A group of limb-fitting clinics leases prosthetic legs to active people who have lost a leg above the knee. These wearers walk four hours a day, use stairs, kneel at work, get soaked, and dress up in the evening. A returned leg is refitted for the next wearer.

The clinics want a left above-knee prosthesis with a microprocessor-controlled knee, complete from thigh to boot. The part round the thigh is made to each wearer; the rest is common to all. An empty battery must never drop the wearer. This is a premium product: safety and weight come before cost.

The maker is an orthopaedic component firm that machines, grinds, welds, bends sheet, prints plastics and assembles electronics. Suppliers cover castings, forgings, extrusions, mouldings, textiles, coatings and catalogue components. It does not laminate fibre composites.

| Need | Target or limit |
|---|---|
| Volume | 3,000 a year |
| Wearer | up to 125 kg |
| Strength | ISO 10328, P6: proof load (2,490 N) and ultimate load |
| Complete mass, with boot | 4.2 kg |
| Knee bend | at least 115° |
| Controlled resistance to bending | at least 100 N m from 20° to 90° |
| Running time | 120 h, including four hours' walking a day |
| Recharge | within 8 h |
| Supply failure | knee stays damped |
| Water and dust | IP67 |
| Knee axis above floor, in the boot | at most 510 mm |
| Knee and calf, standing | at most 85 mm wide, 105 mm deep |
| Footwear | boot with 100 mm heel and 28 mm platform; also flat shoes, changed by the wearer |
| Alignment above and below the knee | at least 6° any way |
| Clinic's standard parts | four-sided pyramid, M36 × 1.5 connector, four M6 on a 36 mm square, 34 mm tube |

**Design reasoning**

**What a step asks of the leg**

A 125 kg wearer puts 125 × 9.81 = 1,230 N on the foot. At toe-off this acts on the ball, about 120 mm ahead of the ankle, so ankle and tube see about 150 N m. The proof load doubles that to 300 N m. The knee has another task: it must yield slowly against at least 100 N m, then swing almost freely.

I first consider driving the knee. Producing 100 N m at only 60° a second takes 105 W, which would empty a 12 Wh battery in seven minutes. The hip can swing the leg, so the knee only needs to resist, and the electronics only need to turn valves.

**Where the resistance sits**

A rotary vane damper on the knee axis is the obvious compact choice. At 113 bar, 100 N m needs 8.8 cm³ per radian: a vane about 15 by 30 mm at a mean radius of 20 mm, in a housing some 63 mm across. That fits the width, but it pushes the thigh connection upward and has straight edges to seal. A cylinder in the calf has round seals and uses length that the shin has anyway.

I choose a 26 mm bore. At 113 bar it gives 531 mm² × 11.3 MPa = 6.0 kN. A 24 mm crank behind the knee shaft pushes the rod down as the knee bends, with the lower pivot 160 mm below the axis. The lever is 19.2 mm at 20° and 20.2 mm at 90°, giving 115 and 121 N m. At 130° only 4.9 mm remains, and dead centre follows at 140°, so a stop must end the bend at 130°. The stroke is 42.6 mm.

The knee axis lies 8 mm behind the line through pyramid and tube. The standing wearer's weight therefore straightens the knee with 1,230 × 0.008 = 10 N m.

Cylinder and valve block are milled from 7075. The round barrel's outer wall is thinnest under pressure beside the gland's seal, at 3 mm: 11.3 × 13.5 / 3 = 51 MPa. The piston rides on a wear band of filled PTFE and seals with a glide ring, so no metal runs on the bore. A spring under it brings the shin forward with 41 N straight and 113 N bent.

Flexion and extension each get a rotary plug valve and a ball check valve, so each can be set without disturbing the other. The entering rod displaces 42.6 × 78.5 mm² = 3.3 cm³. A sprung compensator holds 7.2 cm³, which leaves room for oil expansion and seepage.

Each valve has a 12 mm gear motor. Turning the plug takes about 0.015 N m against 0.06 N m at stall. At 600° a second, a quarter turn takes 0.15 s.

**Pivots and frame**

The pivots run in bought PTFE-lined bushes, which need no grease in a wet leg. At the relief load the lower pair bears 6,000 / (2 × 8 × 12) = 31 MPa and the rod eye 6,000 / (10 × 15) = 40 MPa, against 140 allowed.

A carbon frame would be lightest, but we don't laminate. Milling one from solid starts with a 3.7 kg aluminium billet, mostly to make chips. At 3,000 a year I choose an A356 investment casting, aged to T6, with walls of 2.5 mm. Its hollow widens toward the open back so that the die's core can draw, and machined pads carry 0.6 mm of stock. The walls are thicker at the waist and under the knee bearings. The knee head and ankle housing are also investment cast, in titanium, pressed hot to close their pores, then machined and anodised against galling.

The frame clamps the 34 mm tube over 33 mm. Fitters will give its two M5 screws the usual 5.5 N m, and together they then pull with 11 kN, 2 mm outside the middle of a 4 mm jaw. Over its height of 36 mm I estimate 11,000 / 144 + 22,000 / 96 = 306 MPa, and the cast alloy yields at about 200. The jaws are therefore 5.5 mm thick, which brings the pull within 1.25 mm of their middle: 11,000 / 198 + 13,750 / 181.5 = 131 MPa. A first casting has to confirm it. The tube is shrunk onto the receiver below it, which is titanium and 0.085 mm too large for the bore; stiffer steel would grip as well with 0.07 mm. Covers are moulded in PC-ABS, with drafted edges and screws reached from behind.

**The thigh**

Every wearer needs a different socket, so tooling makes no sense there. It is sintered in PA12 from a scan. A bought silicone liner with three lips holds it by suction; a locking pin under the limb would add length between limb and knee. The socket bolts to the standard four-hole anchor through steel sleeves, so the nylon cannot creep and loosen the bolts. A returned leg gets a new socket on the same anchor and, for a taller wearer, a longer tube with its receiver.

**From dress boot to flat shoe**

Loose wedges get lost, and a friction clamp alone could release the foot if its screw were forgotten. I use both a clamp and an index. The foot hangs on a curved dovetail rail of 96 mm radius. One M6 screw at 12 N m draws in a jaw with about 9 kN. Holding 150 N m needs 1.6 kN along the rail. Most of the screw's pull lands on the jaw's heel, which is nearer, so the friction left on a wet rail has to be worked out before release.

A sprung, tapered 8 mm pin drops into one of six seats. They lie on a 77 mm radius, where 6° is 8.06 mm: practically the closest spacing for that pin. If the clamp gave nothing under the proof moment, the pin would take 300 / 0.077 = 3.9 kN: 79 MPa in shear across the 0.3 mm gap between rail and cheek. How far it bends is still to be tested.

The forefoot spring and sole plate are bought carbon leaves, selected by foot size and wearer weight. A rubber wedge cushions the heel.

**Power and wires**

The 3.7 V, 3,200 mAh pack holds 11.8 Wh. The day averages 0.096 W, hence 123 h. Age and cold call for a larger pack and, as this one fills its space, a knee cap further forward, within the 14 mm of depth still free. The pack's capacity has to be worked out, with a recharge still within 8 h. An inductive coil in the calf avoids an open charging contact.

If supply or messages stop, a 0.22 F capacitor turns the flexion valve to stance damping and opens the extension valve. That takes 0.12 C, a drop of 0.55 V. It starts at 4.1 V even with an empty cell, and its regulator delivers 3.0 V.

The main board and battery sit behind a gasketed knee cap. Wires leave through sealed grommets, with slack for the rocking damper. None crosses the knee axis. Strain gauges in the pylon receiver and a magnet on the knee shaft tell the controller load and angle.

**Putting it together**

The damper is assembled, filled under vacuum and pinned to the knee head. Boards and looms go into the empty frame first; damper, shaft and lower pin follow. Foot, tube, knee and socket then join, and the covers close last. Four screws from behind release the panels and calf cover and open the way to clamp and pins. The shaft has a puller thread.

**Against the brief**

| Target | Verdict |
|---|---|
| 3,000 a year | Processes suit it; not costed |
| 125 kg and ISO 10328 P6 | To be tested, proof and ultimate, once the socket wall is thicker |
| 4.2 kg | Missed: estimate 4.4 kg, to be weighed |
| 115° bend | 130° with the socket upright; tilted back it meets the calf sooner, to be tested |
| 100 N m, 20° to 90° | Met: 115 N m at the lowest point |
| 120 h | Missed with an aged or cold pack, which uses up the margin; 123 h on paper with a new one, to be tested |
| 8 h recharge | Met with the present pack: about 7 h at 500 mA; to be worked out for the larger one |
| Damped after supply failure | Provided; to be tested |
| IP67 | To be tested |
| Knee axis at most 510 mm | Met: 460 mm |
| 85 by 105 mm | Met: 76 by 91 mm |
| Boot and flat shoes | Boot met: footbed 28 mm up at the toes, 100 mm at the back of the heel; flat shoes partly missed |
| 6° alignment | Met any way: 6.6° over the pyramid's corners, 7° square to the pyramid's faces |
| Standard parts | Met: pyramid above and below the knee, M36 × 1.5, four M6 on 36 mm, 34 mm tube |

The extra weight comes mostly from metal in the frame. Knee head, ankle housing and both receivers are titanium, 43% lighter than steel but dearer; in steel they would add another 0.28 kg. How much the frame must still lose has to be worked out, with the thicker socket wall and the larger pack counted in. The foot's toe is level at the boot's setting. Turned 24° for a flat shoe, its last 59 mm rises by 24 mm, so regular flat-shoe wearers need a flatter foot. For those who wear both, we ask the clinics: may a second foot add to the price? The ankle must then let the wearer swap feet safely, as the lock pin now keeps the rail captive.

The nylon beside the anchor's jaws is another concern. I estimate 28 MPa there under the proof load, above the 21 MPa I would allow for a lasting load, but 14 MPa under the wearer's weight. The wall there must be thickened until the proof load stays within 21 MPa too, but not at the back, where it all but touches the damper at full bend. Finally, only 11 mm of tube lies free between clamp and spigot, so a much shorter wearer is hard to fit. Either the spigot must become shorter or the clamp must grip over it; which of them the joint can bear is still to be calculated.

The model that follows doesn't yet have the thicker socket wall, the lighter frame, the larger pack with its knee cap, the flatter foot and a safe way to swap it, or the tube joint for a much shorter wearer. The socket wall holds up its release, because it could let a wearer fall.

design.py (build123d, millimetres) builds the pieces and their assembly, and ends with product, the parts list, where each made piece names the folder of its shop programs. Its other words: bodies: what moves as one, the first standing still; joins: how the copies of a body hold; joints: a tree, each at 0 in the pose drawn; stops: copies that meet at the end of a range; loops: pins that close a linkage; springs: their two ends; cables: drawn only; order: each copy with the way it comes from, and how far; show: about six seconds of the product at work; stands: false if it is held, hung or bolted down; mounted: what a wall, door or bench holds; in_place: wound, tied or threaded where it sits; carries: the load of its use; yearly: how many are made in a year; spec: the ratings, loads, sizes and flows of such a product; drives: what moves each axis; harnesses: wires and cables with their ends, holds and runs, cut to length. Part 1 of 4:

FILE: design.py
"""Left above-knee prosthesis: suction socket, hydraulic microprocessor knee, pylon, heel-adjustable foot, boot.

The toes point to -X and the outer side is -Y. Thigh and knee pieces are built on the tube's axis at the height of the knee, damper
pieces about the lower damper pin with Z along the rod, ankle pieces about the centre of the rail, foot and boot on the floor.
"""
import math
from bisect import bisect
from collections import namedtuple
from functools import cache
from itertools import accumulate

from build123d import *


UP, DOWN, BACK, FORE, INNER, OUTER = (0, 0, 1), (0, 0, -1), (1, 0, 0), (-1, 0, 0), (0, 1, 0), (0, -1, 0)
SIDES = (-1, 1)
PITCH = {2: 0.4, 2.5: 0.45, 3: 0.5, 4: 0.7, 5: 0.8, 6: 1, 8: 1.25, 10: 1.5}
RUN, PRESS, BOND = 0.04, 0.03, 0.1  # play, interference and glue gap, on the diameter
DRILL_POINT = 140

# A hole from its mouth along way. kind: drill, flat (bottom), ream, bore, tap or lead; sink: diameter of its chamfer.
Drilling = namedtuple("Drilling", "at way d depth kind sink pitch", defaults=("drill", 0, 0))
# A turned piece: (diameter, z) from the bottom up, outside and inside; a third number is the radius of an arc.
Turned = namedtuple("Turned", "outside inside", defaults=((),))
Thread = namedtuple("Thread", "d pitch low high")
Coil = namedtuple("Coil", "wire outer turns free fitted")


def sin(degrees):
    return math.sin(math.radians(degrees))


def cos(degrees):
    return math.cos(math.radians(degrees))


def tan(degrees):
    return math.tan(math.radians(degrees))


def groove(d, root, z, width):
    return [(d, z - width / 2), (root, z - width / 2), (root, z + width / 2), (d, z + width / 2)]


def rod(d, low, high, edge, *between):
    """A diameter with a lead-in at both ends; a negative edge suits a bore."""
    return [(d - 2 * edge, low), (d, low + abs(edge)), *between, (d, high - abs(edge)), (d - 2 * edge, high)]


def lead_in(at, way, d, wider):
    """A 30 degree cone that leads a seal into its bore."""
    return Drilling(at, way, d, wider / 2 / tan(30), "lead", d + wider)


# ---------------------------------------------------------------- axes
KNEE_X, KNEE_Z = 8, 460  # the axis lies behind the line through pyramid and tube
FLEXION = 130
CRANK, CRANK_ANGLE = 24, 50  # at full flexion the crank is 10 degrees short of dead centre
PIVOT_X, PIVOT_Z = KNEE_X, -160  # lower damper pin


def eye_at(knee):
    return KNEE_X + CRANK * cos(CRANK_ANGLE - knee), CRANK * sin(CRANK_ANGLE - knee)


def damper_length(knee):
    return math.dist(eye_at(knee), (PIVOT_X, PIVOT_Z))


EYE_X, EYE_Z = eye_at(0)
DAMPER_LENGTH, STROKE = damper_length(0), damper_length(0) - damper_length(CRANK_ANGLE + 90)
DAMPER_TILT = math.degrees(math.atan2(EYE_X - PIVOT_X, EYE_Z - PIVOT_Z))
ANKLE_Z = 50  # centre of the curved rail
HEEL_STEP, HEEL_RANGE, HEEL_SET = 6, 30, 24  # 30 degrees lift the heel by 72 mm
ALIGNMENT = 7

# ---------------------------------------------------------------- skins: rows of z, front, back, half width, fullness, widest x
SOCKET_ROWS = [(48, -35, 34.5, 34.5, 2, 0), (56, -48, 41, 45, 2, -3), (67, -61, 52, 57, 2, -4),
               (81, -68, 59, 66, 2, -4), (100, -70, 62, 69, 2, -4), (118, -70, 63, 70, 2, -3), (152, -62, 63, 67, 2, 0),
               (180, -60, 64, 66, 2, 2), (258, -65, 66, 69, 2, 1), (320, -68, 68, 72, 2, 0), (416, -73, 74, 79, 2, 0)]
LIMB_ROWS = [(83, -56, 49, 55, 2, -3), (91, -63, 55, 62, 2, -4), (104, -65.5, 58, 65, 2, -4), (125, -65.3, 59.3, 66, 2, -2), (152, -58, 59.3, 63, 2, 0),
             (180, -56.5, 60.5, 62.5, 2, 2), (258, -61.5, 62.5, 65.5, 2, 1), (320, -64.5, 64.5, 68.5, 2, 0), (432, -70.3, 71.5, 76.7, 2, 0)]
SHIN_ROWS = [(-212, -27, 25, 26, 3, 0), (-204, -33, 29, 28, 3.5, 0), (-188, -35, 37, 29, 4, 0), (-155, -38, 38, 31, 4, 0),
             (-125, -43, 39, 33, 4, 0), (-100, -44, 40, 34, 4, 0), (-78, -45, 37, 34, 4, 0), (-52, -46, 28, 34, 4, 0),
             (-33, -47, 29, 35, 4, 0), (-15, -50, 37, 36, 4, 0), (0, -51, 38, 36, 4, 0), (15, -51, 34, 36, 4, 0),
             (27, -46, 23, 35, 4, -5), (34, -36, 6, 30, 4, -12)]
BOOT_ROWS = [(20, -178, 66, 45, 2.7, -100), (40, -177, 67, 45, 2.7, -100), (52, -169, 68, 44, 2.7, -92), (66, -141, 68, 43, 2.7, -72),
             (85, -112, 69, 42, 2.7, -40), (115, -88, 69, 41, 2.7, -12), (150, -68, 62, 39, 2.4, 0), (185, -48, 54, 37, 2.2, 3),
             (213, -43, 57, 37, 2.2, 6)]
SOLE_ROWS = [(0, -178, 69, 46, 3, -100), (30, -181, 70, 48, 3, -100), (60, -176, 71, 46, 3, -80), (104, -170, 71, 43, 2.8, -30)]
# Rows along X: x, sole, top, half width, fullness, widest z
FOOT_ROWS = [(-170, 27, 41, 16, 3, 33), (-163, 25, 46, 25, 3.5, 35), (-150, 24, 52, 32, 3.5, 36), (-120, 24, 62, 38, 3.2, 38),
             (-95, 26, 78, 38, 3, 43), (-65, 38, 102, 37, 3, 57), (-30, 53, 124, 36, 3, 73), (10, 71, 140, 34, 3, 92),
             (40, 84, 144, 29, 3, 106), (53, 92, 140, 22, 3, 112), (60, 100, 134, 13, 3, 116)]

# ---------------------------------------------------------------- pyramid and receiver, the modular standard; z from the dome's centre
# Titanium: at toe-off the neck of the pyramid bears 165 MPa, 250 in its fillet. The proof load doubles both, and the casting yields at about 800.
# The other inside corners of the investment castings get R0.5 in the die, which is not drawn
DOME_R, DOME_D, DOME_LAND = 25, 38, 21.5
DOME_EDGE = math.sqrt(DOME_R ** 2 - (DOME_D / 2) ** 2)
PYRAMID, PYRAMID_H, PYRAMID_ANGLE, PYRAMID_CORNERS, PYRAMID_FILLET = 16.5, 12, 14, 20.4, 2.5
PYRAMID_ROOT = PYRAMID / 2 - PYRAMID_H * tan(PYRAMID_ANGLE)
GRIP_Z, SET_SCREW = 28, 14
GRIP_R = PYRAMID / 2 - (DOME_LAND + PYRAMID_H - GRIP_Z) * tan(PYRAMID_ANGLE)
GRIPS = [(Vector(GRIP_R * cos(a), GRIP_R * sin(a), GRIP_Z), Vector(cos(a), sin(a), -tan(PYRAMID_ANGLE)).normalized()) for a in (0, 90, 180, 270)]
RECEIVER_HOLES = [Drilling(tuple(tip + out * (SET_SCREW + 2)), tuple(-out), 8, 13, "tap") for tip, out in GRIPS]
RECEIVER_BORE, SKIRT_Z = 28, 18
RECEIVER_SKIRT = [(39, SKIRT_Z), (43, 28), (43, 30), (38, 33)]
RECEIVER_SEAT = [(2 * math.sqrt(DOME_R ** 2 - SKIRT_Z ** 2), SKIRT_Z), (RECEIVER_BORE, math.sqrt(DOME_R ** 2 - (RECEIVER_BORE / 2) ** 2), DOME_R)]
SOCKET_THREAD = Thread(36, 1.5, 36.5, 48)  # M36 x 1.5 socket connector
NECK_D = 41
SOCKET_RECEIVER = Turned([*((min(d, NECK_D), z) for d, z in RECEIVER_SKIRT), (38, 34), (33.6, 34), (33.6, 36.5), (36, 36.5), (36, 47), (34, 48)], [*RECEIVER_SEAT, (28, 47.5), (29, 48)])
TUBE_D, TUBE_BORE, TUBE_SEAT = 34, 29, 51  # 34 mm modular tube
# The bored tube is shrunk onto a ground spigot, 1.5 diameters long. It grips with 17 MPa, of which toe-off lifts 10, and holds 140 N m of twist
SPIGOT_D, SPIGOT_L, SPIGOT_BORE, SHRINK = 29.5, 44, 25, 0.085
SPIGOT_TOP, GAUGE_NECK = TUBE_SEAT + SPIGOT_L, 32.5  # all the load passes the neck under the tube
PYLON_RECEIVER = Turned([*RECEIVER_SKIRT, (GAUGE_NECK, 36), (GAUGE_NECK, TUBE_SEAT), (SPIGOT_D + SHRINK, TUBE_SEAT), (SPIGOT_D + SHRINK, SPIGOT_TOP - 2), (28.5, SPIGOT_TOP)],
                        [*RECEIVER_SEAT, (RECEIVER_BORE, TUBE_SEAT - 5), (SPIGOT_BORE, TUBE_SEAT - 2), (SPIGOT_BORE, TUBE_SEAT + 10), (26.5, SPIGOT_TOP)])

# ---------------------------------------------------------------- socket
# The socket stands on the anchor, a standard four-hole plate (M6 on a 36 mm square), and is bolted to it through a backing plate.
# Steel sleeves carry the bolts' preload from plate to anchor, so the nylon between them has none to creep under.
# The bolts end in an unslit flange. Under it two saw cuts free the jaws, which the pinch screw draws onto the thread.
# The anchor's skirt is the tip of the socket's cone, and is lacquered like it.
HEAD_DOME_Z = 12
ANCHOR_D, ANCHOR_LOW, ANCHOR_TOP, SLIT = 64, 41, 68, 2
FLANGE_LOW, JAW_LOW, JAW_CUT, JAW_GAP = 60, 50, 1.5, 3
ANCHOR_THREAD = SOCKET_THREAD._replace(low=48, high=ANCHOR_TOP)
ANCHOR = Turned([(NECK_D + 3, ANCHOR_LOW), (ANCHOR_D, SOCKET_ROWS[0][0] - 0.5), (ANCHOR_D, ANCHOR_TOP - 0.6), (ANCHOR_D - 1.2, ANCHOR_TOP)],
                [(NECK_D + 1.4, ANCHOR_LOW), (39, 46.5), (ANCHOR_THREAD.d, ANCHOR_THREAD.low), (ANCHOR_THREAD.d, ANCHOR_TOP)])
ANCHOR_EAR, ANCHOR_SCREW_Y, ANCHOR_SCREW_Z = 10, 26.3, (JAW_LOW + FLANGE_LOW - JAW_CUT) / 2
ANCHOR_SCREW = (ANCHOR_EAR, ANCHOR_SCREW_Y, ANCHOR_SCREW_Z)
SOCKET_BOLTS = [(u * 18, v * 18) for u in SIDES for v in SIDES]
ANCHOR_HOLES = [Drilling((ANCHOR_EAR + 16, *ANCHOR_SCREW[1:]), FORE, 9, 16, "flat"), Drilling(ANCHOR_SCREW, FORE, 5.5, ANCHOR_EAR),
                Drilling(ANCHOR_SCREW, FORE, 5, 22.5, "tap"), *(Drilling((x, y, ANCHOR_TOP), DOWN, 6, 10, "tap") for x, y in SOCKET_BOLTS),
                *(Drilling((25 * cos(a), 25 * sin(a), ANCHOR_TOP), DOWN, 8, 16) for a in (-20, -76, -104, -160))]  # these lighten the solid half
BACKING_D, BACKING_BORE, BACKING_LOW, BACKING_T, CUP_D, CUP_TOP = 68, 32, 75, 5, 80, LIMB_ROWS[0][0]
BOLT_HOLE, BOLT_SLEEVE_D, KEY_HOLE = 6.6, 11, 8
BOLT_SLEEVE = Turned(rod(BOLT_SLEEVE_D, ANCHOR_TOP, BACKING_LOW, 0.3), [(BOLT_HOLE, ANCHOR_TOP), (BOLT_HOLE, BACKING_LOW)])
BACKING_HOLES = [Drilling((x, y, BACKING_T), DOWN, BOLT_HOLE, BACKING_T, "drill", 13.44) for x, y in SOCKET_BOLTS]
BRIM = [(-85, 414), (-45, 406), (0, 382), (45, 366), (85, 362)]  # y, z: high at the hip, low at the groin
BRIM_R, LINER_WALL, LINER_CUFF = 1.5, 2.6, 15
LIP_ZS, LIP_SQUEEZE = (160, 168, 176), 0.8  # the liner's sealing lips
AIR_VALVE_AT, AIR_VALVE_D = (0, 68.4, 112), 16

# ---------------------------------------------------------------- frame and covers
FRAME_WALL, CAP_RIM, COVER_WALL, CAP_WALL, SEAM = 2.5, 3.2, 2, 2.5, 0.3
DRAFT, RIB_DRAFT, SHUT_OFF = 1.5, 0.6, 3  # degrees, on the mouldings' edges, on their ribs and bosses, and at the ends of the shin
CAP_GATE_Y, CALF_GATE_Y, PANEL_GATE_X, CUP_GATE_X = 35.1, 33.2, 38.6, 39.2  # each of these mouldings has a narrow flat at its rim, where the gate is clipped off
WEB_FRONT, WEB_BACK, WEB_TOP = -25, -22, 26  # wall between electronics and damper
CHEEK_R, CHEEK_Y, PAD_Y, CAST_STOCK = 14, 20.1, 23.5, 0.6
CHEEK_X, WAIST_X, WAIST_Y, WAIST_LOW = KNEE_X + CHEEK_R, 17, 29.5, -74  # the side walls are thicker at the waist
FRAME_EDGE = [(8, -214), (15, -200), (15, -178), (20, -171), (20, -90), (WAIST_X, -60), (WAIST_X, -38), (CHEEK_X, -16), (CHEEK_X, 0)]  # rear edge, x and z
SHIELD = [(-40, 40), (-40, -48), (-24, -66), (0, -74), (24, -66), (40, -48), (40, 40)]  # knee cap, y and z
SWING_R = 30  # room in which the receiver tilts; a key reaches its front and side screws with the knee bent
BAY_HALF, BAY_TOP, BAY_LOW, BAY_RIB = 27.5, 12.5, -49.2, 1.4  # the cap's rim and two cross ribs close the bay
GASKET_EDGE = [(32.8, BAY_LOW - 4.2), (34, -33), (34.5, -15), (34.5, BAY_TOP + 4.2)]  # y and z
GASKET_T, CAP_BACK = 2, WEB_FRONT - 1.3  # closed-cell foam, squeezed by a third when the cap's bosses seat on the web
CAP_BOSS, INSERT_HOLE = 7, 3.52  # a tapered seat for a heat-set insert
CAP_SCREWS = [(s * 26, z) for s in SIDES for z in (22.5, -58)]
GROMMETS, GROMMET_D, GROMMET_RIM = [(s * 23.2, -44) for s in SIDES], 5, 6.4
WELL_X, WELL_Z, WELL_WALL = -14, -27.5, 2.3  # the battery lies in a well of the web, inside the sealed bay
FRAME_LOW, TUBE_TOP, DECK_Z, COLLAR_R = SHIN_ROWS[0][0], -179, -176, 22.5
CLAMP_X, CLAMP_Y, CLAMP_ZS, CLAMP_EAR = 21, 15.5, (-196, -184), 5  # both screws are tightened to 5.5 N m
CLAMP_ROOT_X, CLAMP_ROOT_R = -1, 5  # the clamp's jaws blend into its solid half
HUB_R, LUG_R, LEDGE_LOW = 11, 8, -31
LEDGE_X = KNEE_X - HUB_R - 1
HAUNCH_Y = 27  # both side walls are thick under the cheeks, and the ledge joins them with its whole depth
BUMPER_X, BUMPER_L, BUMPER_W, BUMPER_T, OVERRUN = -12.5, 14, 28, 3, 1
LAND_X, LAND_HALF, POCKET_R = WEB_BACK + 0.2, 19.2, 3.1  # the ledge's milled top
STOP_X, STOP_Z, STOP_H, STOP_FLOOR, STOP_CORE = 7, -25, 12, 3.5, 1.4
STOP_HOLES = [Drilling((LEDGE_X + STOP_FLOOR, s * 3.1, STOP_Z), FORE, 3.4, 6) for s in SIDES]
PANEL_EDGE = [(9, FRAME_LOW + 0.5), (8, -136), (-20, -126), (-23, -70), (-22, -38), (-28, -10), (-25, 19), (-7, 33.5), (48, 33.5), (48, FRAME_LOW + 0.5)]
PANEL_Y = 32  # the edge has this outline here, and its draft to both sides
PANEL_RIM = [(27, 40), (27, -100), (21, -135), (16, -216)]  # how far a panel wraps round the back, y and z
CALF_SCOOP = [(-40, -82), (-26, -92), (0, -118), (26, -92), (40, -82)]  # clears the socket when kneeling
CALF_SCREWS, CALF_X, CALF_BOSS = [(s * 26.4, -150) for s in SIDES], 20, COVER_WALL
PANEL_LUG_T, PANEL_LUG_H, LUG_EDGE, LUG_LENGTH, COVER_HOLE, COVER_SINK = 1.5, 12, 3.2, 16, 2.9, 5.4
PANEL_LUGS = [(CHEEK_X, 24, -8), (CALF_X + CALF_BOSS, *CALF_SCREWS[1])]  # the lower screw holds the calf cover too
COIL_AT, COIL_D, COIL_T = (34.5, 0, -144), 30, 1.5
# The charger drops into a shallow seat over the coil, and clings to two magnets behind its floor
DOCK_X, DOCK_W, DOCK_L, DOCK_MAGNET_D, DOCK_MAGNET_T = 36.5, 34, 56, 8, 3
DOCK_MAGNETS = [(DOCK_X - 1, 0, COIL_AT[2] + s * 21.5) for s in SIDES]

# ---------------------------------------------------------------- boards
BOARD_T, PIN_HOLE = 1, 0.9
MAIN_W, MAIN_H, MAIN_X, MAIN_Z = 48, 45, -33.5, -10
MAIN_SCREWS = [(u * 21, v * 19) for u in SIDES for v in SIDES]
MAIN_SOCKETS = {"J1": (1.6, "CELL NTC GND"), "J2": (12, "VBAT GND TX RX COIL_A COIL_B"),
                "J3": (-10.2, "SENSE LOAD_N LOAD_P GND SENSE MOMENT_N MOMENT_P GND SENSE ANGLE GND")}
SOCKET_INSET = 3.4  # from a board's edge to the middle of a JST SH socket
BATTERY, VIBRATOR_AT, VIBRATOR_LEADS = (18, 34, 42), (-13, 11.5), [(s * 1.2, 5.6) for s in SIDES]
ANGLE_Y, ANGLE_BOX, ANGLE_SCREWS, ANGLE_WIRES = 32.5, (-17, -21, 7, 7), [(-13, 3), (-13, -8)], (-5, -18)  # about the knee axis
POTTING_TOP, ANGLE_PINS = 35.2, [(1.8 * k, 0) for k in (-1, 0, 1)]
PYLON_BRIDGE_Z, PYLON_BRIDGE_H = 41.5, 8  # both bridges lie in the receiver's neck, below the damper's force loop
CABLE_CLIP_AT, CABLE_D, CLIP_D, CABLE_LIFT = (-1, -63), 2.8, 1.9, 2

# ---------------------------------------------------------------- knee joint
# All three pivots run in PTFE-lined wrapped bushes, ISO 3547, whose bore is specified as pressed into an H7 seat; the journals are ground to f7.
# At 60 N m the knee's bushes bear 13 MPa, the eye's 20 and the lower pin's 16; at the relief load twice that, of 140 allowed.
SHAFT_D, SHAFT_HALF, SHAFT_BORE, BEARING_D, BEARING_L, FLANGE_D, FLANGE_T = 15, 28.3, 8.5, 17, 8, 23, 1
HEAD_HALF, LUG_HALF, FORK_HALF, FORK_X, FORK_R, HEAD_TOP = 18.98, 14.5, 7.7, -5.5, 5.2, 26
NOSE_X, NOSE_T, NOSE_HALF, NECK_X = -21, 5, 17.5, -12
LOCK_ANGLE, LOCK_Y, SHAFT_FLAT, FLAT_W = -55, 12.5, 6, 8
LOCK_WAY = Vector(cos(LOCK_ANGLE), 0, sin(LOCK_ANGLE))
PIN_D, BUSH_D, BUSH_L, EYE_PIN_D, EYE_BUSH_D, EYE_W = 8, 10, 12, 10, 12, 15
PIN_TIGHT, PIN_PLAY, PIN_LAND, CLOSE = 0.02, 0.02, 6.4, 0.03  # a pin is pressed in by the land at its outer end, which never passes a lining
BODY_HALF = 23
PULLER_THREAD = Drilling((0, 0, -SHAFT_HALF), UP, 10, 6, "tap")
KNEE_SHAFT = Turned(rod(SHAFT_D - CLOSE, -SHAFT_HALF, SHAFT_HALF, 0.6), rod(SHAFT_BORE, -SHAFT_HALF, SHAFT_HALF, -0.3))
KNEE_BEARING = Turned([(FLANGE_D, -FLANGE_T), (FLANGE_D, 0), (BEARING_D + PRESS, 0), (BEARING_D + PRESS, BEARING_L - 0.6), (BEARING_D - 0.5, BEARING_L)],
                      rod(SHAFT_D + 0.01, -FLANGE_T, BEARING_L, -0.3))
PIN_BUSH, EYE_BUSH = (Turned(rod(outer + PRESS, 0, length, 0.3), rod(bore + 0.02, 0, length, -0.3)) for bore, outer, length in ((PIN_D, BUSH_D, BUSH_L), (EYE_PIN_D, EYE_BUSH_D, EYE_W)))
SHAFT_CAP = Turned(rod(BEARING_D + 0.08, 0, 5, 0.5))
MAGNET_Y, MAGNET_GAP = SHAFT_HALF + 1, 0.4  # the magnet stands out of the steel shaft, which draws off its field, into a recess of the frame
MAGNET_KEEPER = Turned(rod(SHAFT_BORE - RUN, -8, 0, 0.4), [(0, -3), (6 + BOND, -3), (6 + BOND, 0)])
UPPER_PIN, LOWER_PIN = (Turned([(d - 1, -half), (d - PIN_PLAY, 0.5 - half), (d - PIN_PLAY, half - PIN_LAND), (d + PIN_TIGHT, half - PIN_LAND), (d + PIN_TIGHT, half - 0.5), (d - 1, half)])
                        for d, half in ((EYE_PIN_D, LUG_HALF), (PIN_D, 30.5)))
HEAD_HOLES = [Drilling((KNEE_X, -HEAD_HALF, 0), INNER, SHAFT_D, 39, "ream", 16), Drilling((EYE_X, -LUG_HALF, EYE_Z), INNER, EYE_PIN_D, 2 * LUG_HALF + 1, "ream", 10.8)]
HEAD_LOCK = Drilling(tuple(LOCK_WAY * HUB_R + Vector(KNEE_X, LOCK_Y, 0)), tuple(-LOCK_WAY), 5, 6, "tap")
FRAME_HOLES = [
    Drilling((0, 0, FRAME_LOW), UP, TUBE_D, TUBE_TOP - FRAME_LOW, "bore"), lead_in((0, 0, FRAME_LOW), UP, TUBE_D, 1.2),
    Drilling((KNEE_X, -36.3, 0), INNER, BEARING_D, 65.1, "ream", 18.8),  # blind: a thin wall shuts the angle board off from the shaft
    Drilling((KNEE_X, SHAFT_HALF, 0), INNER, SHAFT_BORE + 1, MAGNET_Y + MAGNET_GAP - SHAFT_HALF, "flat"),
    Drilling((BUMPER_X, -36.3, 0), INNER, 14, 12, "flat"),  # lightens the outer cheek
    Drilling((PIVOT_X, 31, PIVOT_Z), OUTER, PIN_D, 63, "ream", 9.6),
    *(Drilling((CLAMP_X, -CLAMP_Y, z), INNER, *size) for z in CLAMP_ZS for size in ((5.5, CLAMP_Y), (5, 33, "tap"))),
    *(Drilling((x, s * y, z), FORE, 2.5, 6.2, "tap") for x, y, z in PANEL_LUGS[:1] for s in SIDES),
    *(Drilling((KNEE_X + x, ANGLE_Y, z), OUTER, 2, 5, "tap") for x, z in ANGLE_SCREWS),
    Drilling((KNEE_X, ANGLE_Y, 0), OUTER, 13, 2, "flat"), Drilling((KNEE_X + ANGLE_WIRES[0], ANGLE_Y, ANGLE_WIRES[1]), OUTER, 6, 6, "flat"),
    *(Drilling((MAIN_X, y, MAIN_Z + z), BACK, 2, 5, "tap") for y, z in MAIN_SCREWS),
    *(Drilling((WEB_FRONT, y, z), BACK, 2.9, 3.2) for y, z in CAP_SCREWS),
    *(Drilling((WEB_FRONT, y, z), BACK, GROMMET_D, 3.5) for y, z in GROMMETS),
    *(Drilling((LEDGE_X, h.at[1], STOP_Z), FORE, 3, 6, "tap") for h in STOP_HOLES),
    *(Drilling((CALF_X, y, z), FORE, 2.5, 6.5, "tap") for y, z in CALF_SCREWS)]

# ---------------------------------------------------------------- damper
# Each chamber drains through its own plug valve into the return gallery and refills from it through a ball check valve.
# The relief valve opens at 113 bar, or 6 kN: 83 N m at 0 degrees, 108 at 15, 140 at 45, 141 at 70, 121 at 90, 57 at 120 and 29 at 130.
# The compensator holds 7.2 cm3 at 0.6 to 2.7 bar: the rod's 3.3, the swelling of 37 cm3 of oil from -15 to 90 C, and 0.9 for seepage.
RATED_BAR = 113
BORE, ROD_D, BARREL_R = 26, 10, 16.5
BASE_LOW, BASE_TOP, FLOOR_Z, FACE_TOP, CYLINDER_TOP = -7, 8, 8, 28, 113
RETURN_Z, PORT_Z, TOP_PORT_Z, PORT_D, RETURN_D = 2, 22, 94, 3, 3.5
FACE_X, CHECK_X, VALVE_X = -18, -12, -26.5
CHECK_YS, VALVE_YS = (-14, 14), (2.5, 15.5)  # flexion, extension
CHECK_D, CHECK_TOP, SEAT_TOP, SEAT_SEAL_Z, CHECK_BALL = 7, 19, 8.5, 6.2, 6
CHECK_BALL_Z = SEAT_TOP + math.sqrt(CHECK_BALL ** 2 - RETURN_D ** 2) / 2
CHECK_OUTLET, CHECK_LIFT, BLADE_T, BLADE_ARM = 5, 1.3, 1, 1.2
EYE_R, EYE_NECK, EYE_LENGTH, ROD_LENGTH, PISTON_H = 8.5, 11, 20, 66.5, 11
ROD_Z = DAMPER_LENGTH - EYE_LENGTH - ROD_LENGTH
ROD_THREADS = [Thread(6, 1, -10, -1.5), Thread(6, 1, ROD_LENGTH + 1.5, ROD_LENGTH + 8)]
PISTON_ROD = Turned([(4.6, -10), (6, -9.3), (6, -1.5), (4.7, -1.5), (4.7, 0), *rod(ROD_D - RUN, 0, ROD_LENGTH, 0.4),
                     (4.7, ROD_LENGTH), (4.7, ROD_LENGTH + 1.5), (6, ROD_LENGTH + 1.5), (6, ROD_LENGTH + 7.3), (4.6, ROD_LENGTH + 8)])
# No metal touches the honed bore: the piston rides on a wear band, and seals by a PTFE glide ring on an O-ring.
PISTON_D, PISTON_LOW, SPRING_PILOT, HONED_FROM = BORE - 0.3, -PISTON_H - 3, 19.6, 30
BAND_ROOT, BAND_Z, BAND_W, GLIDE_ROOT, GLIDE_Z, GLIDE_W = 24, -3.6, 4, 21.1, -8.3, 2
PISTON = Turned([(SPRING_PILOT - 1, PISTON_LOW), (SPRING_PILOT, PISTON_LOW + 0.5), (SPRING_PILOT, -PISTON_H),
                 *rod(PISTON_D, -PISTON_H, 0, 0.3, *groove(PISTON_D, GLIDE_ROOT, GLIDE_Z, GLIDE_W + 0.2), *groove(PISTON_D, BAND_ROOT, BAND_Z, BAND_W + 0.1))], [(6, PISTON_LOW), (6, 0)])
PISTON_HOLES = [Drilling((s * 6.5, 0, PISTON_LOW), UP, 3, 4) for s in SIDES]  # a pin spanner here and a spanner on the eye tighten both ends of the rod
SPRING_SEAT, MANDREL_TOP = FLOOR_Z + 1.5, FLOOR_Z + 24  # this mandrel and the piston's pilot keep the spring 1 mm off the bore
SPRING_GUIDE = Turned([(BORE - 0.9, FLOOR_Z), (BORE - 0.3, FLOOR_Z + 0.3), (BORE - 0.3, SPRING_SEAT), (SPRING_PILOT, SPRING_SEAT), (SPRING_PILOT, MANDREL_TOP - 4), (SPRING_PILOT - 2, MANDREL_TOP)])
GLAND_BORE, GLAND_FLOOR = 27, TOP_PORT_Z - 2  # wider than the bore, so that the piston's seal clears the top port on its way in
GLAND_THREAD, GLAND_SEAL_Z, GLAND_LOW = Thread(29, 1, -7, -1.5), -13.5, -17
GUIDE_D, GUIDE_TOP, ROD_SEAL_D, ROD_SEAL_TOP, WIPER_D, WIPER_LOW = 16, -8, 15, -3.5, 16, -1.2
GLAND = Turned([(26, GLAND_LOW), (GLAND_BORE - RUN, -16.2), *groove(GLAND_BORE - RUN, 24.6, GLAND_SEAL_Z, 2.1), (GLAND_BORE - RUN, -7), (27.8, -7), (29, -6.4),
                (29, -1.5), (27.6, -1.5), (27.6, 0), (30.6, 0), (30.6, 1.5), (29.6, 2)],
               [(GUIDE_D + 0.8, GLAND_LOW), (GUIDE_D, GLAND_LOW + 0.4), (GUIDE_D, GUIDE_TOP), (ROD_SEAL_D, GUIDE_TOP), (ROD_SEAL_D, ROD_SEAL_TOP),
                (ROD_D + 0.2, ROD_SEAL_TOP), (ROD_D + 0.2, WIPER_LOW), (WIPER_D, WIPER_LOW), (WIPER_D, 1.7), (WIPER_D + 0.6, 2)])
GUIDE_BUSH = Turned(rod(GUIDE_D + PRESS + 0.01, GLAND_LOW, GUIDE_TOP, 0.3), rod(ROD_D + 0.02, GLAND_LOW, GUIDE_TOP, -0.4))  # it runs in oil; pressing closes it by 0.014
GLAND_HOLES = [Drilling((0, s * 11, 2), DOWN, 3, 3) for s in SIDES]  # for a pin spanner
SEAT_THREAD = Thread(8, 0.5, BASE_LOW + 1.5, -1)
CHECK_SEAT = Turned([(9.4, BASE_LOW - 2), (10, BASE_LOW - 1.7), (10, BASE_LOW), (6.6, BASE_LOW), (6.6, BASE_LOW + 1.5), (8, BASE_LOW + 1.5), (8, -1.5), (CHECK_D - RUN, -1),
                     (5.5, -1), (5.5, 4), (CHECK_D - RUN, 4), *groove(CHECK_D - RUN, 5.4, SEAT_SEAL_Z, 1.4), (CHECK_D - RUN, SEAT_TOP - 0.4), (6.2, SEAT_TOP)],
                    [(0, 0), (RETURN_D, 0), (RETURN_D, SEAT_TOP)])
SEAT_HOLE, DRIVER_SLOT = Drilling((2.75, 0, 1.8), FORE, PORT_D, 7), 1
# Each valve is a hardened plug, paired with its honed sleeve. Two opposed ports cancel the side load, and a drain groove keeps the pressure off the seal.
# The sleeve is a cartridge: it slips into its stepped bore on two O-rings, so the block doesn't squeeze it, warm or cold. The keeper holds and clocks it.
BLOCK_TOP, BLOCK_FRONT, BLOCK_STEP, RIB_X, RIB_HALF, RIB_TOP = 38.5, -36.5, 24, -40, 5, 27
VALVE_D, VALVE_PLAY, VALVE_PORT = 6, 0.012, 2.5  # full pressure takes 0.002 of this play; a shut valve lets 100 N m sink by under 1 degree a second
VALVE_SEAT, VALVE_TOP, VALVE_SEAL_Z, DRAIN_Z, VALVE_DOG, TANG, TANG_DEPTH = 33, 38.4, 30.6, 27.5, 1.6, 2, 4.4
SLEEVE_D, SLEEVE_LOW, PLUG_D, TANG_SLOT = 10, 14.5, VALVE_D - VALVE_PLAY, TANG + 0.1
SLEEVE_NOSE, SLEEVE_STEP, SLEEVE_TOP, SLEEVE_RIM, KEEPER_LUG_R = 9.2, PORT_Z - 2, BLOCK_TOP - 0.05, 8.3, 4.85
SLEEVE_SEALS = [(SLEEVE_NOSE - 1.6, 17.3), (SLEEVE_D - 1.6, 26.2)]  # root and z of the grooves
VALVE_SLEEVE = Turned([(SLEEVE_NOSE - 0.8, SLEEVE_LOW), (SLEEVE_NOSE - CLOSE, SLEEVE_LOW + 0.4), *groove(SLEEVE_NOSE - CLOSE, *SLEEVE_SEALS[0], 1.4), (SLEEVE_NOSE - CLOSE, SLEEVE_STEP), (8, SLEEVE_STEP),
                       (8, PORT_Z + 2), (SLEEVE_D - CLOSE, PORT_Z + 2), *groove(SLEEVE_D - CLOSE, *SLEEVE_SEALS[1], 1.4), (SLEEVE_D - CLOSE, SLEEVE_TOP)],
                      [*rod(VALVE_D, SLEEVE_LOW, VALVE_SEAT, -0.4), (SLEEVE_RIM, VALVE_SEAT), (SLEEVE_RIM, SLEEVE_TOP)])
SLEEVE_HOLE = Drilling((4, 0, PORT_Z), FORE, VALVE_PORT, 9)
SLEEVE_NOTCH = TANG_SLOT / 2 + 0.04  # the rim is cut away for the keeper's lug
PLUG_VALVE = Turned([(5.4, 17), (PLUG_D, 17.3), *groove(PLUG_D, 5.2, DRAIN_Z, 1.4), *groove(PLUG_D, 4.26, VALVE_SEAL_Z, 1.4), (PLUG_D, VALVE_SEAT), (8, VALVE_SEAT),
                     (8, VALVE_TOP - 0.3), (7.4, VALVE_TOP)], [(RETURN_D, 17), (RETURN_D, 28.2), (0, 28.2)])
VALVE_HOLES = [Drilling((VALVE_D / 2, 0, z), FORE, d, VALVE_D + 0.5) for z, d in ((PORT_Z, VALVE_PORT), (DRAIN_Z, 1))]
NOTCH_W, NOTCH_FLOOR, NOTCH_ANGLE = 0.4, 2.55, -25  # the holes shut at 49 degrees; from there to 81 two notches meter the stance
RELIEF_X, RELIEF_D, RELIEF_SEAT, RELIEF_Z, RELIEF_BALL, SCREW_PLUG_L = -35.3, 5, 2.5, 17, 4, 6
RELIEF_BALL_Z = RELIEF_Z - math.sqrt(RELIEF_BALL ** 2 - RELIEF_SEAT ** 2) / 2
RESERVE_X, RESERVE_Y, RESERVE_D, CAN_D, CAN_TOP = -29.5, -16, 18, 22, 72.5
RESERVE_FLOOR, RESERVE_Z, RESERVE_H, RESERVE_SEAT, RESERVE_SEAL_Z, RESERVE_ROOF = 26, 33, 12, 4.9, 2.6, 77.5
STUD_THREAD, RESERVE_THREAD = Thread(10, 1, BLOCK_STEP - 7, BLOCK_STEP - 1.5), Thread(20, 1, CAN_TOP - 6, CAN_TOP - 1.5)
RESERVE_CAN = Turned([(8.8, STUD_THREAD.low), (10, STUD_THREAD.low + 0.6), (10, STUD_THREAD.high), (8.6, STUD_THREAD.high), (8.6, BLOCK_STEP),
                      *rod(CAN_D, BLOCK_STEP, CAN_TOP, 0.3)], [(5, STUD_THREAD.low), (5, RESERVE_FLOOR), (RESERVE_D, RESERVE_FLOOR), (RESERVE_D, CAN_TOP - 10),
                                                               (19, CAN_TOP - 9), (19, CAN_TOP - 7), (20, CAN_TOP - 7), (20, CAN_TOP)])
CAN_THREAD = Drilling((0, 0, CAN_TOP), DOWN, RESERVE_THREAD.d, 7, "tap", 0, RESERVE_THREAD.pitch)
RESERVE_PISTON = Turned(rod(RESERVE_D - 0.14, 0, RESERVE_H, 0.3, *groove(RESERVE_D - 0.14, 15.5, RESERVE_SEAL_Z, 2.1)), [(0, RESERVE_SEAT), (15, RESERVE_SEAT), (15, RESERVE_H)])
SETTING_BOSS, SETTING_THREAD = 7.4, Drilling((0, 0, RESERVE_H), DOWN, 3, 7, "tap")
VENT_Z, VENT_D, CAP_FLATS, CAP_FLATS_H = RESERVE_ROOF + 1.5, 3.4, 19, 4
RESERVE_CAP = Turned([(18.8, RESERVE_THREAD.low), (20, RESERVE_THREAD.low + 0.6), (20, RESERVE_THREAD.high), (18.6, RESERVE_THREAD.high), (18.6, CAN_TOP),
                      (CAN_D, CAN_TOP), (CAN_D, VENT_Z - 0.6), (CAN_D - 1.2, VENT_Z)], [(15, RESERVE_THREAD.low), (15, RESERVE_ROOF), (VENT_D, RESERVE_ROOF), (VENT_D, VENT_Z)])
EXTENSION_SPRING = Coil(2, 24, 9, 96, ROD_Z - PISTON_H - SPRING_SEAT)  # shot-peened; 41 N with the knee straight, 113 bent; under five diameters long, so it doesn't buckle
RESERVE_SPRING = Coil(1.4, 14.5, 8, 55, RESERVE_ROOF - RESERVE_Z - RESERVE_SEAT)
CHECK_SPRING = Coil(0.4, 6, 4, 5.9, 5.35)  # opens at 0.2 bar
RELIEF_SPRING = Coil(0.9, 4.5, 11, 19.2, 15)  # 55 N on the ball; the oil passes outside the coils
BLOCK_SCREWS, BLOCK_SCREW_X = [(-20.3, 9.5), (20.3, 9.5), (-6, -3)], -32.5
PORTS = [*((y, PORT_Z, PORT_D) for y in VALVE_YS), *((y, RETURN_Z, RETURN_D) for y in CHECK_YS)]
# For filling, an M3 rod is screwed through the vent into the compensator's piston, and its nut draws the piston 7 mm off the floor: 1.8 cm3.
# The damper is filled under vacuum from below, bled at the top and plugged without pressure. Then the rod comes out, and the membrane goes on.
BLEED_PORT, FILL_PORT, RELIEF_PORT = (Drilling(mouth, way, 6, SCREW_PLUG_L + 1.5, "tap") for mouth, way in (
    ((CHECK_X - 1, CHECK_YS[1] + 2, CYLINDER_TOP), DOWN), ((VALVE_X, CHECK_YS[0] - 1, BASE_LOW), UP), ((RELIEF_X, VALVE_YS[0], BASE_LOW), UP)))
CROSS_PLUGS = [Drilling(mouth, way, 4, 4, "flat") for mouth, way in (((-11.5, BODY_HALF, TOP_PORT_Z), OUTER), ((-11.5, -BODY_HALF, PORT_Z), INNER),
                                                                     ((VALVE_X, BODY_HALF, RETURN_Z), OUTER), ((FACE_X, VALVE_YS[0], RETURN_Z), FORE))]
CYLINDER_HOLES = [
    Drilling((0, 0, CYLINDER_TOP), DOWN, BORE, CYLINDER_TOP - FLOOR_Z, "bore"),
    Drilling((0, 0, CYLINDER_TOP), DOWN, GLAND_THREAD.d, 8.5, "tap", 0, GLAND_THREAD.pitch),
    Drilling((0, BODY_HALF, 0), OUTER, BUSH_D, 2 * BODY_HALF + 1, "ream", 10.6),
    BLEED_PORT, Drilling(BLEED_PORT.at, DOWN, 5, 63), Drilling((CHECK_X, CHECK_YS[1], BASE_LOW), UP, CHECK_OUTLET, 60),
    Drilling((0, 0, CYLINDER_TOP), DOWN, GLAND_BORE, CYLINDER_TOP - GLAND_FLOOR, "bore"),
    lead_in((0, 0, CYLINDER_TOP - 10.5), DOWN, GLAND_BORE, 0.8), lead_in((0, 0, GLAND_FLOOR), DOWN, BORE, 0.8),
    *(lead_in((CHECK_X, y, RETURN_Z + 2), UP, CHECK_D, 0.4) for y in CHECK_YS),
    *(hole for plug in CROSS_PLUGS[:2] for hole in (plug, Drilling(plug.at, plug.way, 3.3, 22))),
    Drilling((CHECK_X, CHECK_YS[0], BASE_LOW), UP, CHECK_OUTLET, PORT_Z + 1 - BASE_LOW),
    *(Drilling((CHECK_X, y, BASE_LOW), UP, *size) for y in CHECK_YS  # the seat's seal passes the return port in a wider bore
      for size in ((CHECK_D, CHECK_TOP - BASE_LOW - 0.5, "ream"), (CHECK_D + 0.5, RETURN_Z + 2 - BASE_LOW, "flat"),
                   (SEAT_THREAD.d, 7.5, "tap", 0, SEAT_THREAD.pitch), (8.2, SEAT_THREAD.low - BASE_LOW, "flat", 8.7))),
    *(Drilling((FACE_X, y, z), BACK, d, 6) for y, z, d in PORTS),
    *(Drilling((FACE_X, y, z), BACK, 3, 6.5, "tap") for y, z in BLOCK_SCREWS)]
PORT_SEAL_DEPTH = 1.15
VALVE_MIDDLE = sum(VALVE_YS) / 2
KEEPER_W, KEEPER_L, KEEPER_T = 12.4, 23.4, 2
KEEPER_SCREWS = [(VALVE_X + s * 3.3, VALVE_MIDDLE) for s in SIDES]
KEEPER_HOLES = [*(Drilling((VALVE_X, y, BLOCK_TOP + KEEPER_T), DOWN, 4.05, 4) for y in VALVE_YS),  # they centre the motors
                *(Drilling((x, y, BLOCK_TOP + KEEPER_T), DOWN, 2.2, 3, "drill", 4.48) for x, y in KEEPER_SCREWS)]
BLOCK_HOLES = [
    *(Drilling((VALVE_X, y, BLOCK_TOP), DOWN, *size) for y in VALVE_YS
      for size in ((SLEEVE_D, BLOCK_TOP - SLEEVE_STEP, "bore", 10.6), (SLEEVE_NOSE, BLOCK_TOP - SLEEVE_LOW, "bore"), (RETURN_D, BLOCK_TOP - RETURN_Z))),
    *(lead_in((VALVE_X, y, SLEEVE_STEP), DOWN, SLEEVE_NOSE, 0.6) for y in VALVE_YS),
    *(Drilling((x, y, BLOCK_TOP), DOWN, 2, 5, "tap") for x, y in KEEPER_SCREWS),
    Drilling((RESERVE_X, RESERVE_Y, BLOCK_STEP), DOWN, STUD_THREAD.d, 8, "tap", 0, STUD_THREAD.pitch), Drilling((RESERVE_X, RESERVE_Y, BLOCK_STEP), DOWN, 10.2, 1.5, "flat", 10.7),
    FILL_PORT, Drilling(FILL_PORT.at, UP, RETURN_D, 21), CROSS_PLUGS[2], Drilling(CROSS_PLUGS[2].at, OUTER, 3.3, BODY_HALF - FILL_PORT.at[1]),
    RELIEF_PORT, Drilling(RELIEF_PORT.at, UP, RELIEF_D, RELIEF_Z - BASE_LOW, "flat"), Drilling(RELIEF_PORT.at, UP, RELIEF_SEAT, PORT_Z - BASE_LOW),
    CROSS_PLUGS[3], Drilling(CROSS_PLUGS[3].at, FORE, PORT_D, FACE_X - RELIEF_X), Drilling((FACE_X, VALVE_YS[0], PORT_Z), FORE, PORT_D, FACE_X - RELIEF_X + 1),
    *(Drilling((FACE_X, y, z), FORE, *size) for y, z, d in PORTS for size in ((7, PORT_SEAL_DEPTH, "flat"), (d, FACE_X - VALVE_X))),
    *(hole for y, z in BLOCK_SCREWS for hole in (Drilling((RIB_X, y, z), BACK, 6.5, BLOCK_SCREW_X - RIB_X, "flat"), Drilling((FACE_X, y, z), FORE, 3.4, FACE_X - BLOCK_SCREW_X + 1)))]
EYE_HOLES = [Drilling((0, EYE_W / 2, 0), OUTER, EYE_BUSH_D, EYE_W + 1, "ream", 12.6), Drilling((0, 0, -EYE_LENGTH), UP, 6, 9.5, "tap")]

# ---------------------------------------------------------------- servo unit
MOTOR_W, MOTOR_T, MOTOR_H, MOTOR_Z, MOTOR_PIN = 12, 10, 26, BLOCK_TOP + KEEPER_T, 4.5
SERVO_Z, CASE_TOP, CASE_WALL, LID_T, APRON_LOW, APRON_T = 68.5, 73.5, 1.6, 2, 30, 2
CASE_FLARE, CASE_RIBS = 0.4, (-7.2, -13.4)  # the draft of its walls; x of the ribs that carry the board
SERVO_W, SERVO_L, SERVO_X = 20.8, 23, -4.4  # x from the valves, here and below
CASE_W, CASE_L = (size + 0.4 + 2 * (CASE_WALL + CASE_FLARE) for size in (SERVO_W, SERVO_L))
CASE_SCREWS = [Drilling((BLOCK_FRONT, VALVE_MIDDLE + s * 10.8, 33.5), BACK, 2, 5, "tap") for s in SIDES]
SERVO_SOCKET_X, SERVO_SOCKET_H, SERVO_PINS = 1.5, 11.5, [(u * 0.9, v * 0.9) for u, v in ((-1, -1), (1, -1), (1, 1), (-1, 1))]
STORE, STORE_X, STORE_PIN = (3.4, 18, 20), -11, 7

# ---------------------------------------------------------------- ankle and foot
# The rail's head is a curved dovetail. One screw draws the inner cheek, a jaw that bears on its heel, toward the outer one; their flanks wedge the rail
# up into the titanium housing. 12 N m on the screw draw it in with 9 kN, so that nothing slips under 150 N m. The pin only indexes the setting and secures it.
# Head and web bridge the lock's slot, and carry the toe's moment and the side moment to its ends.
RAIL_R, FLANGE_R, WEB_R, LOCK_R, RAIL_HALF, WEB_HALF, DOVETAIL = 96, 91, 66.5, 77, 10, 6, 30
JAW_HEEL, JAW_RELIEF, JAW_TRAVEL, CLAMP_TURN = 104.4, 0.4, 0.5, 180
RAIL_ENDS, RAIL_FOOT, RAIL_BOLTS = (-40, 22), (66, 122), (92, 112)  # degrees; the others are runs up the forefoot's slope
RAIL_NOSE = (54, 0.4)  # run and lift: the foot of the rail curves away, so that the leaf bends over no edge
RAIL_POCKET = (86, 7)  # run and lift: ahead of the bolts the web runs down to a flange
LOCK_ANGLES = range(-HEEL_SET, HEEL_RANGE - HEEL_SET + 1, HEEL_STEP)
HOUSING_HALF, HOUSING_TOP, ANKLE_HALF = 24, 106, 18
ANKLE_DOME_Z = HOUSING_TOP + 2 - DOME_EDGE
# A spring draws the pin's 1:10 taper into one of six seats; with the clamp slack, the foot is free while the sunken button is held down.
LOCK_D, LOCK_PLAY, LOCK_TAPER, TAPER_ENDS, LOCK_STEM, LOCK_SLOT, LOCK_SINK, LOCK_TRAVEL = 8, 0.02, 0.1, (0, 6.6), 3, 3.3, 8.4, 9
BUTTON_D, BUTTON_T, BUTTON_H, BUTTON_Y, COLLAR_D, COLLAR_Y = 16, 3, 7, -28, 19, -29
LOCK_SPRING = Coil(0.9, 11, 5, 29.5, 17.6)  # 13 N locked, 23 N pressed
LOCK_SPRING_Y = BUTTON_Y + BUTTON_T
BUTTON_THREAD = Thread(2.5, 0.45, BUTTON_Y + 0.5, BUTTON_Y + BUTTON_H - 1)


def flank_r(y):
    """The dovetail's radius, so far from the middle."""
    return FLANGE_R + (abs(y) - WEB_HALF) * tan(DOVETAIL)


def taper(y):
    return LOCK_D - LOCK_PLAY - LOCK_TAPER * (TAPER_ENDS[1] - y), y


LOCK_SPARE = math.degrees((taper(-WEB_HALF)[0] - LOCK_STEM) / 2 / LOCK_R)
LOCK_PIN = Turned([(1.9, BUTTON_THREAD.low), (2.5, BUTTON_THREAD.low + 0.3), (2.5, BUTTON_THREAD.high), (1.9, BUTTON_THREAD.high), (1.9, BUTTON_Y + BUTTON_H),
                   (LOCK_STEM, BUTTON_Y + BUTTON_H), (LOCK_STEM, TAPER_ENDS[0] - 2.5), *map(taper, TAPER_ENDS),
                   (LOCK_D - LOCK_PLAY, ANKLE_HALF - 0.5), (LOCK_D - 1, ANKLE_HALF)])

LOCK_BUTTON = Turned([*rod(BUTTON_D - 0.2, 0, BUTTON_T, 0.5), (6, BUTTON_T), (6, BUTTON_H)], [(BUTTON_THREAD.d, 0), (BUTTON_THREAD.d, BUTTON_H)])
LOCK_DRIVE, BUTTON_HOLES = 1.5, [Drilling((s * 5, 0, 0), UP, 2, 1.8) for s in SIDES]  # a driver in the pin's slot and a pin spanner in the button tighten their thread
LOCK_SEATS = [(LOCK_R * sin(angle), LOCK_R * cos(angle)) for angle in LOCK_ANGLES]
SEAT_HOLES = [Drilling((x, WEB_HALF, z), OUTER, 6.5, 2 * WEB_HALF + 0.5, "flat", LOCK_SINK) for x, z in LOCK_SEATS]
# Both cheeks hang on two hardened dowels, ISO 8734, which are pressed into the housing and captive between the cheeks' blind holes.
DOWEL_D, DOWEL_TIGHT, DOWEL_L, DOWEL_DEPTH = 5, 0.01, 32, 6
ANKLE_DOWELS, ANKLE_SCREW_Z, SCREW_BOSS = [(s * 18.5, 100) for s in SIDES], 100.5, 10.4
CHEEK_SEAT, CHEEK_LIP = RAIL_HALF + 0.3, WEB_HALF + 0.3
CHEEK_FLANK = [(16, WEB_R + 0.5), (HOUSING_HALF, LOCK_R - 2), (HOUSING_HALF, HOUSING_TOP - 0.1)]
CHEEK_HOLES = {
    -1: [*(Drilling((x, -CHEEK_SEAT, z), OUTER, DOWEL_D, DOWEL_DEPTH, "ream", 5.6) for x, z in ANKLE_DOWELS), Drilling((0, -CHEEK_SEAT, ANKLE_SCREW_Z), OUTER, 6, 13.5, "tap"),
         Drilling((0, -CHEEK_LIP, LOCK_R), OUTER, LOCK_SLOT, 4, "drill", 3.9), Drilling((0, COLLAR_Y, LOCK_R), INNER, BUTTON_D, LOCK_SPRING_Y + LOCK_TRAVEL - COLLAR_Y, "flat", 16.8),
         Drilling((0, COLLAR_Y, LOCK_R), INNER, LOCK_SPRING.outer + 0.5, LOCK_SPRING_Y + LOCK_SPRING.fitted - COLLAR_Y, "flat")],
    1: [*(Drilling((x, CHEEK_SEAT + JAW_RELIEF, z), INNER, DOWEL_D + 0.05, DOWEL_DEPTH - JAW_RELIEF, "ream", 5.6) for x, z in ANKLE_DOWELS),
        Drilling((0, ANKLE_HALF, LOCK_R), OUTER, LOCK_D, 15, "ream", 8.6), Drilling((0, ANKLE_HALF, ANKLE_SCREW_Z), OUTER, BOLT_HOLE, 9)]}
HOUSING_HOLES = [*(Drilling((x, CHEEK_SEAT, z), OUTER, DOWEL_D, 21, "ream", 5.6) for x, z in ANKLE_DOWELS), Drilling((0, CHEEK_SEAT, ANKLE_SCREW_Z), OUTER, BOLT_HOLE, 20.8)]
# Footbed and leaves: a level toe, an arc from x = bend, and a straight slope toward the heel.
Leaf = namedtuple("Leaf", "toe z bend radius slope run thick")
FOOTBED = Leaf(-200, 28, -111, 70, HEEL_SET, 200, 0)
SHELL_WALL, SOCK_WALL, BOOT_WALL = 2.6, 0.8, 2
SOLE_PLATE = Leaf(-156, FOOTBED.z + SHELL_WALL + SOCK_WALL, FOOTBED.bend, FOOTBED.radius - SHELL_WALL - SOCK_WALL, HEEL_SET, 146, 4)
FOREFOOT = Leaf(-142, SOLE_PLATE.z + SOLE_PLATE.thick, -115, 72, 29, 124, 7)
# Both leaves are carbon-epoxy springs, sold by foot size and wearer's weight. 1230 N on the tip bend the forefoot by 10 mm, at 410 MPa;
# a gait peak makes that 500 and the proof load 840, in a laminate that bears 1500 once and 750 for millions of steps.
FOREFOOT_TOE, FOREFOOT_BALL, FOREFOOT_HEEL, FOOT_WASHER = 3.6, 4.5, 18, 1.6  # thicknesses, the tail's half width, and the washers under its bolts
LEAF_TOE, LEAF_BALL, LEAF_HEEL, LEAF_CORNER, TOE_SPLIT = 22, 27, 19, 8, (3, 22)  # half widths; the split's width and length
SOLE_WINDOW = (35, 64, 24)  # middle, length and width
TOE_SCREWS = [(-122, s * 13) for s in SIDES]
SHELL_RIM = [(-92, 160), (-54, 88), (70, 122), (70, 160)]
SOLE_ARCH = [(-44, -1), (-36, 20), (-22, 40), (-10, 46), (-7, -1)]
TOE_SPRING, TREAD = [(-85, 0), (-140, 6), (-185, 19)], range(-165, -50, 16)
LACING_HALF, THROAT_Z, EYELET_YS, EYELET_ZS = 21, 88, (32, 27), range(93, 204, 22)  # the rows of eyelets close in toward the collar
EYELET_D, EYELET_BORE, EYELET_BARREL, LACE_D = 10, 5.6, 6.4, 4.2
TONGUE_HALF, TONGUE_DEPTH, TONGUE_T, TONGUE_SEAM = 28, 7, 1.4, (79, 84)  # it lies under the facings and the lace
OVERLAY, WELT = 0.8, (-8, -6.5)
BOOT_OVERLAYS = [[(-130, 82), (-86, 79), (-52, 50), (-49, 52), (-78, 82), (-56, 114), (-38, 148), (-20, 185), (-17, 198), (80, 198), (80, 212.5), (-130, 212.5)],  # facing, vamp seam, collar
                 [(8, 75), (80, 100), (80, 152), (48, 146), (22, 122)]]  # heel counter
TONGUE_FOLD, TONGUE_OPEN = (-107, 0, TONGUE_SEAM[1]), 40
LACE_SLACK, KNOT = {-1: (3.5, 8.5, 4, 8, 3.5), 1: (8, 4, 9, 3.5, 7.5)}, (-51, -2, 205)  # how far each crossing stands off the instep
BOW = {-1: [(-55, 3, 208), (-51, 3, 213), (-46, -3, 222), (-41, -6, 233), (-32, -7, 238), (-25, -7, 231), (-30, -8, 221), (-44, -9, 217), (-56, -6, 207),
            (-59, -7, 193), (-67, -8, 176), (-77, -6, 157), (-83, -8, 141)],  # a loop that stands up, and an end that hangs down the instep
       1: [(-55, -7, 203), (-56, -16, 202), (-53, -29, 194), (-47, -38, 180), (-50, -36, 169), (-59, -26, 175), (-60, -14, 191), (-57, 2, 201),
           (-54, 13, 193), (-55, 24, 174), (-59, 31, 152), (-61, 37, 128)]}  # a loop that droops on the outer side, and an end on the inner side
PYLON_LOW, PYLON_TOP = ANKLE_Z + ANKLE_DOME_Z + TUBE_SEAT, KNEE_Z + TUBE_TOP
PYLON = Turned(rod(TUBE_D - RUN, 0, PYLON_TOP - PYLON_LOW, 0.5),
               [(SPIGOT_D + 1, 0), (SPIGOT_D, 0.5), (SPIGOT_D, SPIGOT_L + 1), (TUBE_BORE, SPIGOT_L + 3), *rod(TUBE_BORE, 0, PYLON_TOP - PYLON_LOW, -0.5)[2:]])


def on_slope(leaf, run, lift=0):
    """x and z of a point so far up a leaf's slope, and so far above its underside."""
    r = leaf.radius - lift
    return leaf.bend + r * sin(leaf.slope) + run * cos(leaf.slope), leaf.z + leaf.radius - r * cos(leaf.slope) + run * sin(leaf.slope)


RAIL_NORMAL = Vector(-sin(FOREFOOT.slope), 0, cos(FOREFOOT.slope))
SLOPE = Plane((on_slope(FOREFOOT, 0)[0], 0, on_slope(FOREFOOT, 0)[1]), (cos(FOREFOOT.slope), 0, sin(FOREFOOT.slope)), RAIL_NORMAL)  # the forefoot's underside


def on_rail_foot(run, lift=0):
    x, z = on_slope(FOREFOOT, run, FOREFOOT.thick + lift)
    return x, z - ANKLE_Z


RAIL_HOLES = [Drilling((x, 0, z), tuple(RAIL_NORMAL), 8, 13.4, "tap") for x, z in map(on_rail_foot, RAIL_BOLTS)]
FOREFOOT_HOLES = [Drilling(tuple(SLOPE.from_local_coords((run, 0, 0))), tuple(RAIL_NORMAL), 8.4, FOREFOOT.thick + 1, "drill", 9.2) for run in RAIL_BOLTS]
TOE_HOLES = [Drilling((x, y, FOREFOOT.z), UP, 5.5, FOREFOOT_TOE + 1) for x, y in TOE_SCREWS]
SOLE_HOLES = [Drilling((x, y, SOLE_PLATE.z), UP, 5.5, SOLE_PLATE.thick, "drill", 11.2) for x, y in TOE_SCREWS]
# The heel's wedge bears on 1470 mm2: 1230 N press it with 0.8 MPa, by an eighth. The washers of the foot bolts key it in two holes.
HEEL_BUMPER_L, HEEL_BUMPER_HOLE = 54, 16.2


# ================================================================ shared features
def aim(at, way):
    return Location(Plane(origin=at, z_dir=way))


def side(y):
    """The plane at y, with X and Z as its axes; it extrudes toward -Y."""
    return Plane.XZ.offset(-y)


def figure(plane, points, radius=0):
    with BuildSketch(plane) as sketch:
        with BuildLine():
            Polyline(*points, close=True)
        make_face()
        if radius:
            fillet(sketch.vertices(), radius)
    return sketch.sketch


def corners(us, vs):
    return [(us[0], vs[0]), (us[1], vs[0]), (us[1], vs[1]), (us[0], vs[1])]


def block(xs, ys, zs, mode=Mode.ADD):
    with Locations(tuple(sum(span) / 2 for span in (xs, ys, zs))):
        Box(*(abs(b - a) for a, b in (xs, ys, zs)), mode=mode)


def cone(at, way, d, length, draft, mode=Mode.ADD):
    """A boss or a cored hole that widens from d along way; a negative draft narrows it."""
    with Locations(aim(at, way)):
        Cone(d / 2, d / 2 + length * tan(draft), length, align=(Align.CENTER, Align.CENTER, Align.MIN), mode=mode)


def boss(at, way, d, length, mode=Mode.ADD):
    with Locations(aim(at, way)):
        Cylinder(d / 2, length, align=(Align.CENTER, Align.CENTER, Align.MIN), mode=mode)


def pitch_of(hole):
    return hole.pitch or PITCH[hole.d]


def drill(*holes):
    for h in holes:
        r, point = h.d / 2, 1 / tan(DRILL_POINT / 2)
        mouth = [(h.sink / 2, 0)] if h.kind == "lead" else [(h.sink / 2, 0), (r, h.sink / 2 - r)] if h.sink else [(r, 0)]
        if h.kind == "tap":
            core, deep = r - pitch_of(h) / 2, h.depth + 2 * pitch_of(h)
            end = [(core, h.depth), (core, deep), (0, deep + core * point * (h.d < 10))]
        else:
            end = {"drill": [(0, h.depth + r * point)], "ream": [(r - 0.1, h.depth), (r - 0.1, h.depth + 0.5), (0, h.depth + 0.5)]}.get(h.kind, [(0, h.depth)])
        cutter = revolve(figure(Plane.XZ, [(0, 0), *mouth, (r, h.depth), *end]), Axis.Z, mode=Mode.PRIVATE)
        add(aim(h.at, h.way) * cutter, mode=Mode.SUBTRACT)


def turn(shape):
    inside = shape.inside or [(0, shape.outside[0][1]), (0, shape.outside[-1][1])]
    with BuildSketch(Plane.XZ) as half:
        with BuildLine():
            for run in (shape.outside, inside):
                for a, b in zip(run, run[1:]):
                    ends = (a[0] / 2, a[1]), (b[0] / 2, b[1])
                    RadiusArc(*ends, -b[2]) if len(b) > 2 else Line(*ends)
            for out, bore in ((shape.outside[0], inside[0]), (shape.outside[-1], inside[-1])):
                Polyline(*dict.fromkeys([(out[0] / 2, out[1]), (bore[0] / 2, out[1]), (bore[0] / 2, bore[1])]))
        make_face()
    revolve(half.sketch, Axis.Z)


def turned(shape, *holes):
    with BuildPart() as piece:
        turn(shape)
        drill(*holes)
    return piece.part


def sleeve(outer, bore, low, high):
    return turned(Turned([(outer, low), (outer, high)], [(bore, low), (bore, high)]))
